We're bringing out a light conveyor belt for bakeries, sweet makers and meat packers, and sales needs a sample piece of it to hand out: a small rectangle that a buyer can bend, rub, wipe with oil and look at edge-on. It has to be the real belt, so please settle the belt's make-up along with the sample. We'll give away about 5,000 a year. Each one drops into a binder pocket 35 x 25 mm and 3 mm deep, and should weigh under 2 g because the binders go by post. It mustn't come apart when someone picks at the edge, and the edge has to look clean, since that's where buyers judge a belt.

The belt runs dry over flat steel beds and round pulleys down to 60 mm diameter. Customers tension it to 20 N per mm of width and won't accept more than 0.5% stretch at that. It has to stay flat across its width and grip the goods on top without dragging underneath. Rooms go from -20 °C in the freezer to +80 °C near the ovens. The side that touches food must comply with EU 1935/2004 and EU 10/2011.

We coat and laminate belting for a living, so use what we have. For samples that means a small 5-tonne press and one person for two days a year. I'd like to stay around 15 cents apiece, all in. Nobody is going to put these together by hand at that price.

# The design

**What a 2 g piece has to prove**

The sample only sits in a pocket and gets handled, but the belt behind it has real work to do. The belt's loads therefore set the section, and the pocket sets the outline.

The hardest demand is 20 N/mm at no more than 0.5% stretch. Next comes the 60 mm pulley, which bends the section every time round. The two faces want opposite things: grip on top, and low drag on dry steel below. A buyer's thumb hardly counts. Even 50 N over a piece of about 620 mm² is 0.08 MPa.

A solid polyurethane strip would bend easily and be simple to make, but it is far too stretchy. At 2.5 mm thick, 20 N/mm is 8 MPa, and at 0.5% that asks for a modulus of 1,600 MPa; a soft polyurethane has some tens. So woven polyester carries the pull and polyurethane does the gripping and sealing. I put rubber on the top face only. A second cover underneath would drag on the bed, so the belt runs on its cloth.

**How many plies**

I take two kinds of cloth. The main one is a plain weave, 0.7 mm thick and 490 g/m², with a 2,000 denier warp and a 0.4 mm monofilament weft. The stiff weft keeps the belt flat across its width. The running ply is a pointed twill, 0.6 mm and 350 g/m². Its diagonal reverses, so it doesn't steer the belt to one side.

Suppose half the polyester lies along the pull. With one of each cloth, that is 840 g/m² / 1,380 kg/m³ / 2 = 0.30 mm of solid warp. Then 20 N/mm is 66 MPa, and 0.5% stretch needs 13 GPa. I count on about 10 GPa from straight polyester yarn, so two plies lose. Two plain plies on one twill give 0.48 mm of warp, 42 MPa and 8.3 GPa. Straight yarn would manage that with 17% to spare, but the crimp of the weave and the heat near the ovens eat into it.

A fourth ply would ease the stretch. It adds 0.7 mm, which takes the belt to 3.2 mm in a 3 mm pocket, and with its interlayer and primer it takes the sample to about 2.25 g. Three plies it is: 0.6 + 0.7 + 0.7 = 2.0 mm of carcass.

Between the plies go two polyurethane interlayers of 300 g/m² each. They carry the shear when the piece bends. I give them no height of their own. The polyester fills 0.96 mm of the 2.0, and the polyurethane in the carcass, 850 g/m² with primer and impregnation, fills another 0.73, so it all fits inside the weave. The edge then shows cloth from the underside up to the cover: five staggered rows at 0.4 mm spacing, with small hollows 1 mm apart along each row. The hollows belong to the weave, and the cut only lays them open.

**The face that touches food**

The cover is polyurethane rubber, a thermoplastic food grade of about 85 Shore A. Plasticised PVC would be cheaper, but it stiffens in a freezer and its plasticiser can migrate into fatty food. A thermoplastic polyurethane stays flexible in the cold and melts straight onto the primed cloth, so there is no separate glue line.

I make it 0.5 mm thick, black, with a matte embossed surface. At 1 mm the belt would be 3.0 mm with no room for tolerance, and the sample would weigh about 2.07 g.

On the 60 mm pulley I take the belt to bend about the middle of its middle ply, 0.95 mm above the underside. The top of the cover is 1.55 mm further out, so it stretches 1.55 / 30.95 = 5.0%. That is little for a rubber that can stretch to several times its length, but it is repeated on every turn, so flex life needs a test.

The underside gets a thin polyurethane impregnation that binds the yarns and leaves the weave open. A closed film would bring back the drag I left out with the second cover.

**One stroke, or two blanks and glue**

I could cut cover and carcass separately and bond them. That means 5,000 gluing and aligning jobs, and an edge that never quite lines up. At 15 cents it is out. Instead the web is laminated first and cut once, so both layers share one outline and the yarns are bound before they are cut.

A laser needs no tool, but it melts and browns the edge that buyers look at. A steel-rule die leaves it clean and is cheap enough for 5,000 strokes. The outline has about 101 mm of rule; at an assumed 70 N/mm that is 7 kN, or 0.7 of the press's 5 tonnes. One sample a stroke is enough: at 2 s each, a year's cutting takes 2.8 hours.

The piece is 31 mm long and 20 mm wide. That leaves 2 mm at each end of the pocket and 2.5 mm at each side, so it drops in and tips out. The warp runs along the length, so a buyer who bends it the long way bends it as a pulley does. The die has R0.5 corners. It enters from the cover side and draws the cover's top edge round, about R0.15.

The strip is slit 26 mm wide from offcuts, which leaves 3 mm of bonded trim on each side. At a pitch of 34 mm a year takes 170 m, or 4.4 m² of belt.

**Order of work**

We buy in the cloth, the polyurethane and the primer.

1. Prime the five cloth faces that will be bonded, and impregnate the underside of the twill.
2. Calender the lower interlayer onto the twill and lay on the middle ply. Repeat for the top ply. The warps must lie in line and the plies run at equal tension, or the sample will curl.
3. Calender the cover on, fuse the web against 2.5 mm stops, emboss it and cool it under pressure.
4. Gauge the lot, peel-test it, and slit the offcuts.
5. Blank each sample cover up and look along its edges.

**Against the brief**

- Pocket: met. The piece is 31 x 20 mm, and 2.7 mm thick at the top of a ±0.2 mm tolerance.
- Under 2 g: met by calculation. The layers add up to 2,760 g/m², which is 1.7 g; a heavy lot at 3.0 kg/m² gives 1.86 g.
- 20 N/mm at 0.5% stretch: to be tested, and the figure I trust least. It rests on how much crimp the warp keeps and how far polyester softens at +80 °C, so it is to be pulled hot too. If it fails, the warp needs a stiffer yarn, as a fourth ply won't fit the pocket.
- 60 mm pulley: 5.0% cover stretch by calculation; flex life to be tested.
- Flat across the width: to be tested on a full-width piece. The monofilament weft is there for it.
- Grip above, low drag below: to be tested, the cover on the goods and the twill on steel.
- -20 to +80 °C: the materials are chosen for -25 to +90 °C; the bond is to be peel-tested at both ends.
- Food contact: to be tested for migration on the finished cover and on the belt's edge seal. Their recipes must also keep to the substances EU 10/2011 allows, with declarations still to be got from the suppliers.
- Holding together: to be tested. I set 7.5 N/mm of peel as the pass mark for a lot.
- Clean edge: to be checked on the first blanks. The rule die is chosen for it.
- Wiping with oil: not shown. Some blanks are to be wiped, and the sample must be sealed if their edges stain.
- 5-tonne press: met, at an estimated 0.7 tonnes a stroke.
- Two days' labour: to be timed on the first lot. At 5 s a piece, looking over the edges adds about 7 hours to the 2.8 of cutting, which leaves some 6 for gauging, peel tests and slitting.
- 15 cents: not costed. Offcuts, a rule die and a single stroke without gluing all serve it. Two days' wages, 4.4 m² of belt and the die have to be priced against 5,000 x 15 cents before release.

The known weak spot is the cut edge. It is open cloth, so oil or water can creep in there, on the sample as on the belt. Sealing it would add a handling step to each of 5,000 pieces, so the sample is drawn unsealed for now. On the belt, meat juice would soak in where washing can't reach, and germs could get back to the food. So once the belt is slit to width, we press molten polyurethane of the cover's food grade into both long edges and trim it level with the underside, where a bead would drag on the bed. The seal is still to be tested: it must keep out dyed oil and water after running round the 60 mm pulley, cold and hot, before the belt is released to food customers. The twill's open underside can soak up juice too, so it takes the same test; if it wicks, the impregnation must fill the weave. The sample is cut from unsealed web, so it shows a buyer the belt's layers but not its finished edge. You asked for the real belt, so you have still to say whether that will do; if not, the sample needs the seal as well.

design.py (build123d, millimetres) builds the pieces and their assembly, and ends with product, the parts list, where each made piece names the folder of its shop programs. Its other words: bodies: what moves as one, the first standing still; joins: how the copies of a body hold; order: each copy with the way it comes from, and how far; carries: the load of its use; yearly: how many are made in a year; spec: the ratings, loads, sizes and flows of such a product.

FILE: design.py
from build123d import *

LENGTH = 31  # along the warp, the way the belt runs
WIDTH = 20  # along the weft
CORNER_R = 0.5
COVER_T = 0.5
EDGE_R = 0.15  # the rule draws the cover's top edge round as it enters
RUNNING_PLY_T = 0.6
PLY_T = 0.7  # middle and top ply
CARCASS_T = RUNNING_PLY_T + 2 * PLY_T  # the interlayers are melted into the weave and add no height
BELT_T = CARCASS_T + COVER_T

YARN_ROWS = 5
YARN_PITCH = 1
GAP_W, GAP_H, GAP_DEPTH = 0.4, 0.2, 0.05  # hollows of the weave, which the cut lays open between the yarn ends

CLOTH = "fabric"  # three polyester plies fused with thermoplastic polyurethane, cut as one cloth
FILM = "rubber PU"


def layer(thickness):
    """The outline that one stroke of the rule cuts through cover and carcass."""
    with BuildPart() as part:
        with BuildSketch():
            RectangleRounded(LENGTH, WIDTH, CORNER_R)
        extrude(amount=thickness)
    return part.part


def make_carcass():
    """Tension member: two plain-weave plies on an impregnated twill, which runs on the pulleys."""
    row_h = CARCASS_T / YARN_ROWS
    with BuildPart() as carcass:
        add(layer(CARCASS_T))
        for side in carcass.faces().filter_by(GeomType.PLANE).filter_by(Axis.Z, reverse=True):
            normal = side.normal_at()
            yarns = round(side.area / CARCASS_T / YARN_PITCH)
            with BuildSketch(Plane(side.center(), x_dir=Vector(0, 0, 1).cross(normal), z_dir=normal)):
                for row in range(YARN_ROWS):
                    with Locations((0, (row + 0.5) * row_h - CARCASS_T / 2)):
                        with GridLocations(YARN_PITCH, 0, yarns - row % 2, 1):
                            Ellipse(GAP_W / 2, GAP_H / 2)
            extrude(amount=-GAP_DEPTH, mode=Mode.SUBTRACT)
    return carcass.part


def make_cover():
    """Carrying face: black polyurethane, embossed matte."""
    with BuildPart() as cover:
        add(layer(COVER_T))  # the embossing roll's fine grain is drawn flat
        fillet(cover.edges().group_by(Axis.Z)[-1], EDGE_R)
    return cover.part


if __name__ == "__main__":
    assembly = Compound(children=[
        Location((0, 0, 0)) * make_carcass(),  # Carcass-1
        Location((0, 0, CARCASS_T)) * make_cover(),  # Cover-1
    ])

product = {
    "name": "Conveyor belt sample",
    "yearly": 5000,
    "pieces": {
        "Carcass": {"folder": "carcass", "material": CLOTH, "finish": "#c8b58c fabric"},
        "Cover": {"folder": "cover", "material": FILM, "finish": "#262626 rubber"},
    },
    "bodies": {"sample": ["Carcass-1", "Cover-1"]},
    "joins": [["Carcass-1", "Cover-1", "glue"]],  # the cover's melt and the primer, over the whole face
    "order": [
        {"group": "web", "steps": [{"put": ["Carcass-1"]}, {"put": ["Cover-1"], "from": [0, 0, 1], "travel": 10}]},
        {"put": ["@web"]},
    ],
    "carries": [{"on": ["Cover-1"], "newtons": 50}],  # a buyer's thumb
    "spec": {
        "size": [LENGTH, WIDTH, BELT_T],
        "grams": 1.7,  # 2.8 kg/m2 with the polyurethane in the weave
        "celsius": [-25, 90],
        "mates": [],  # a cut sample has no standard face
    },
}
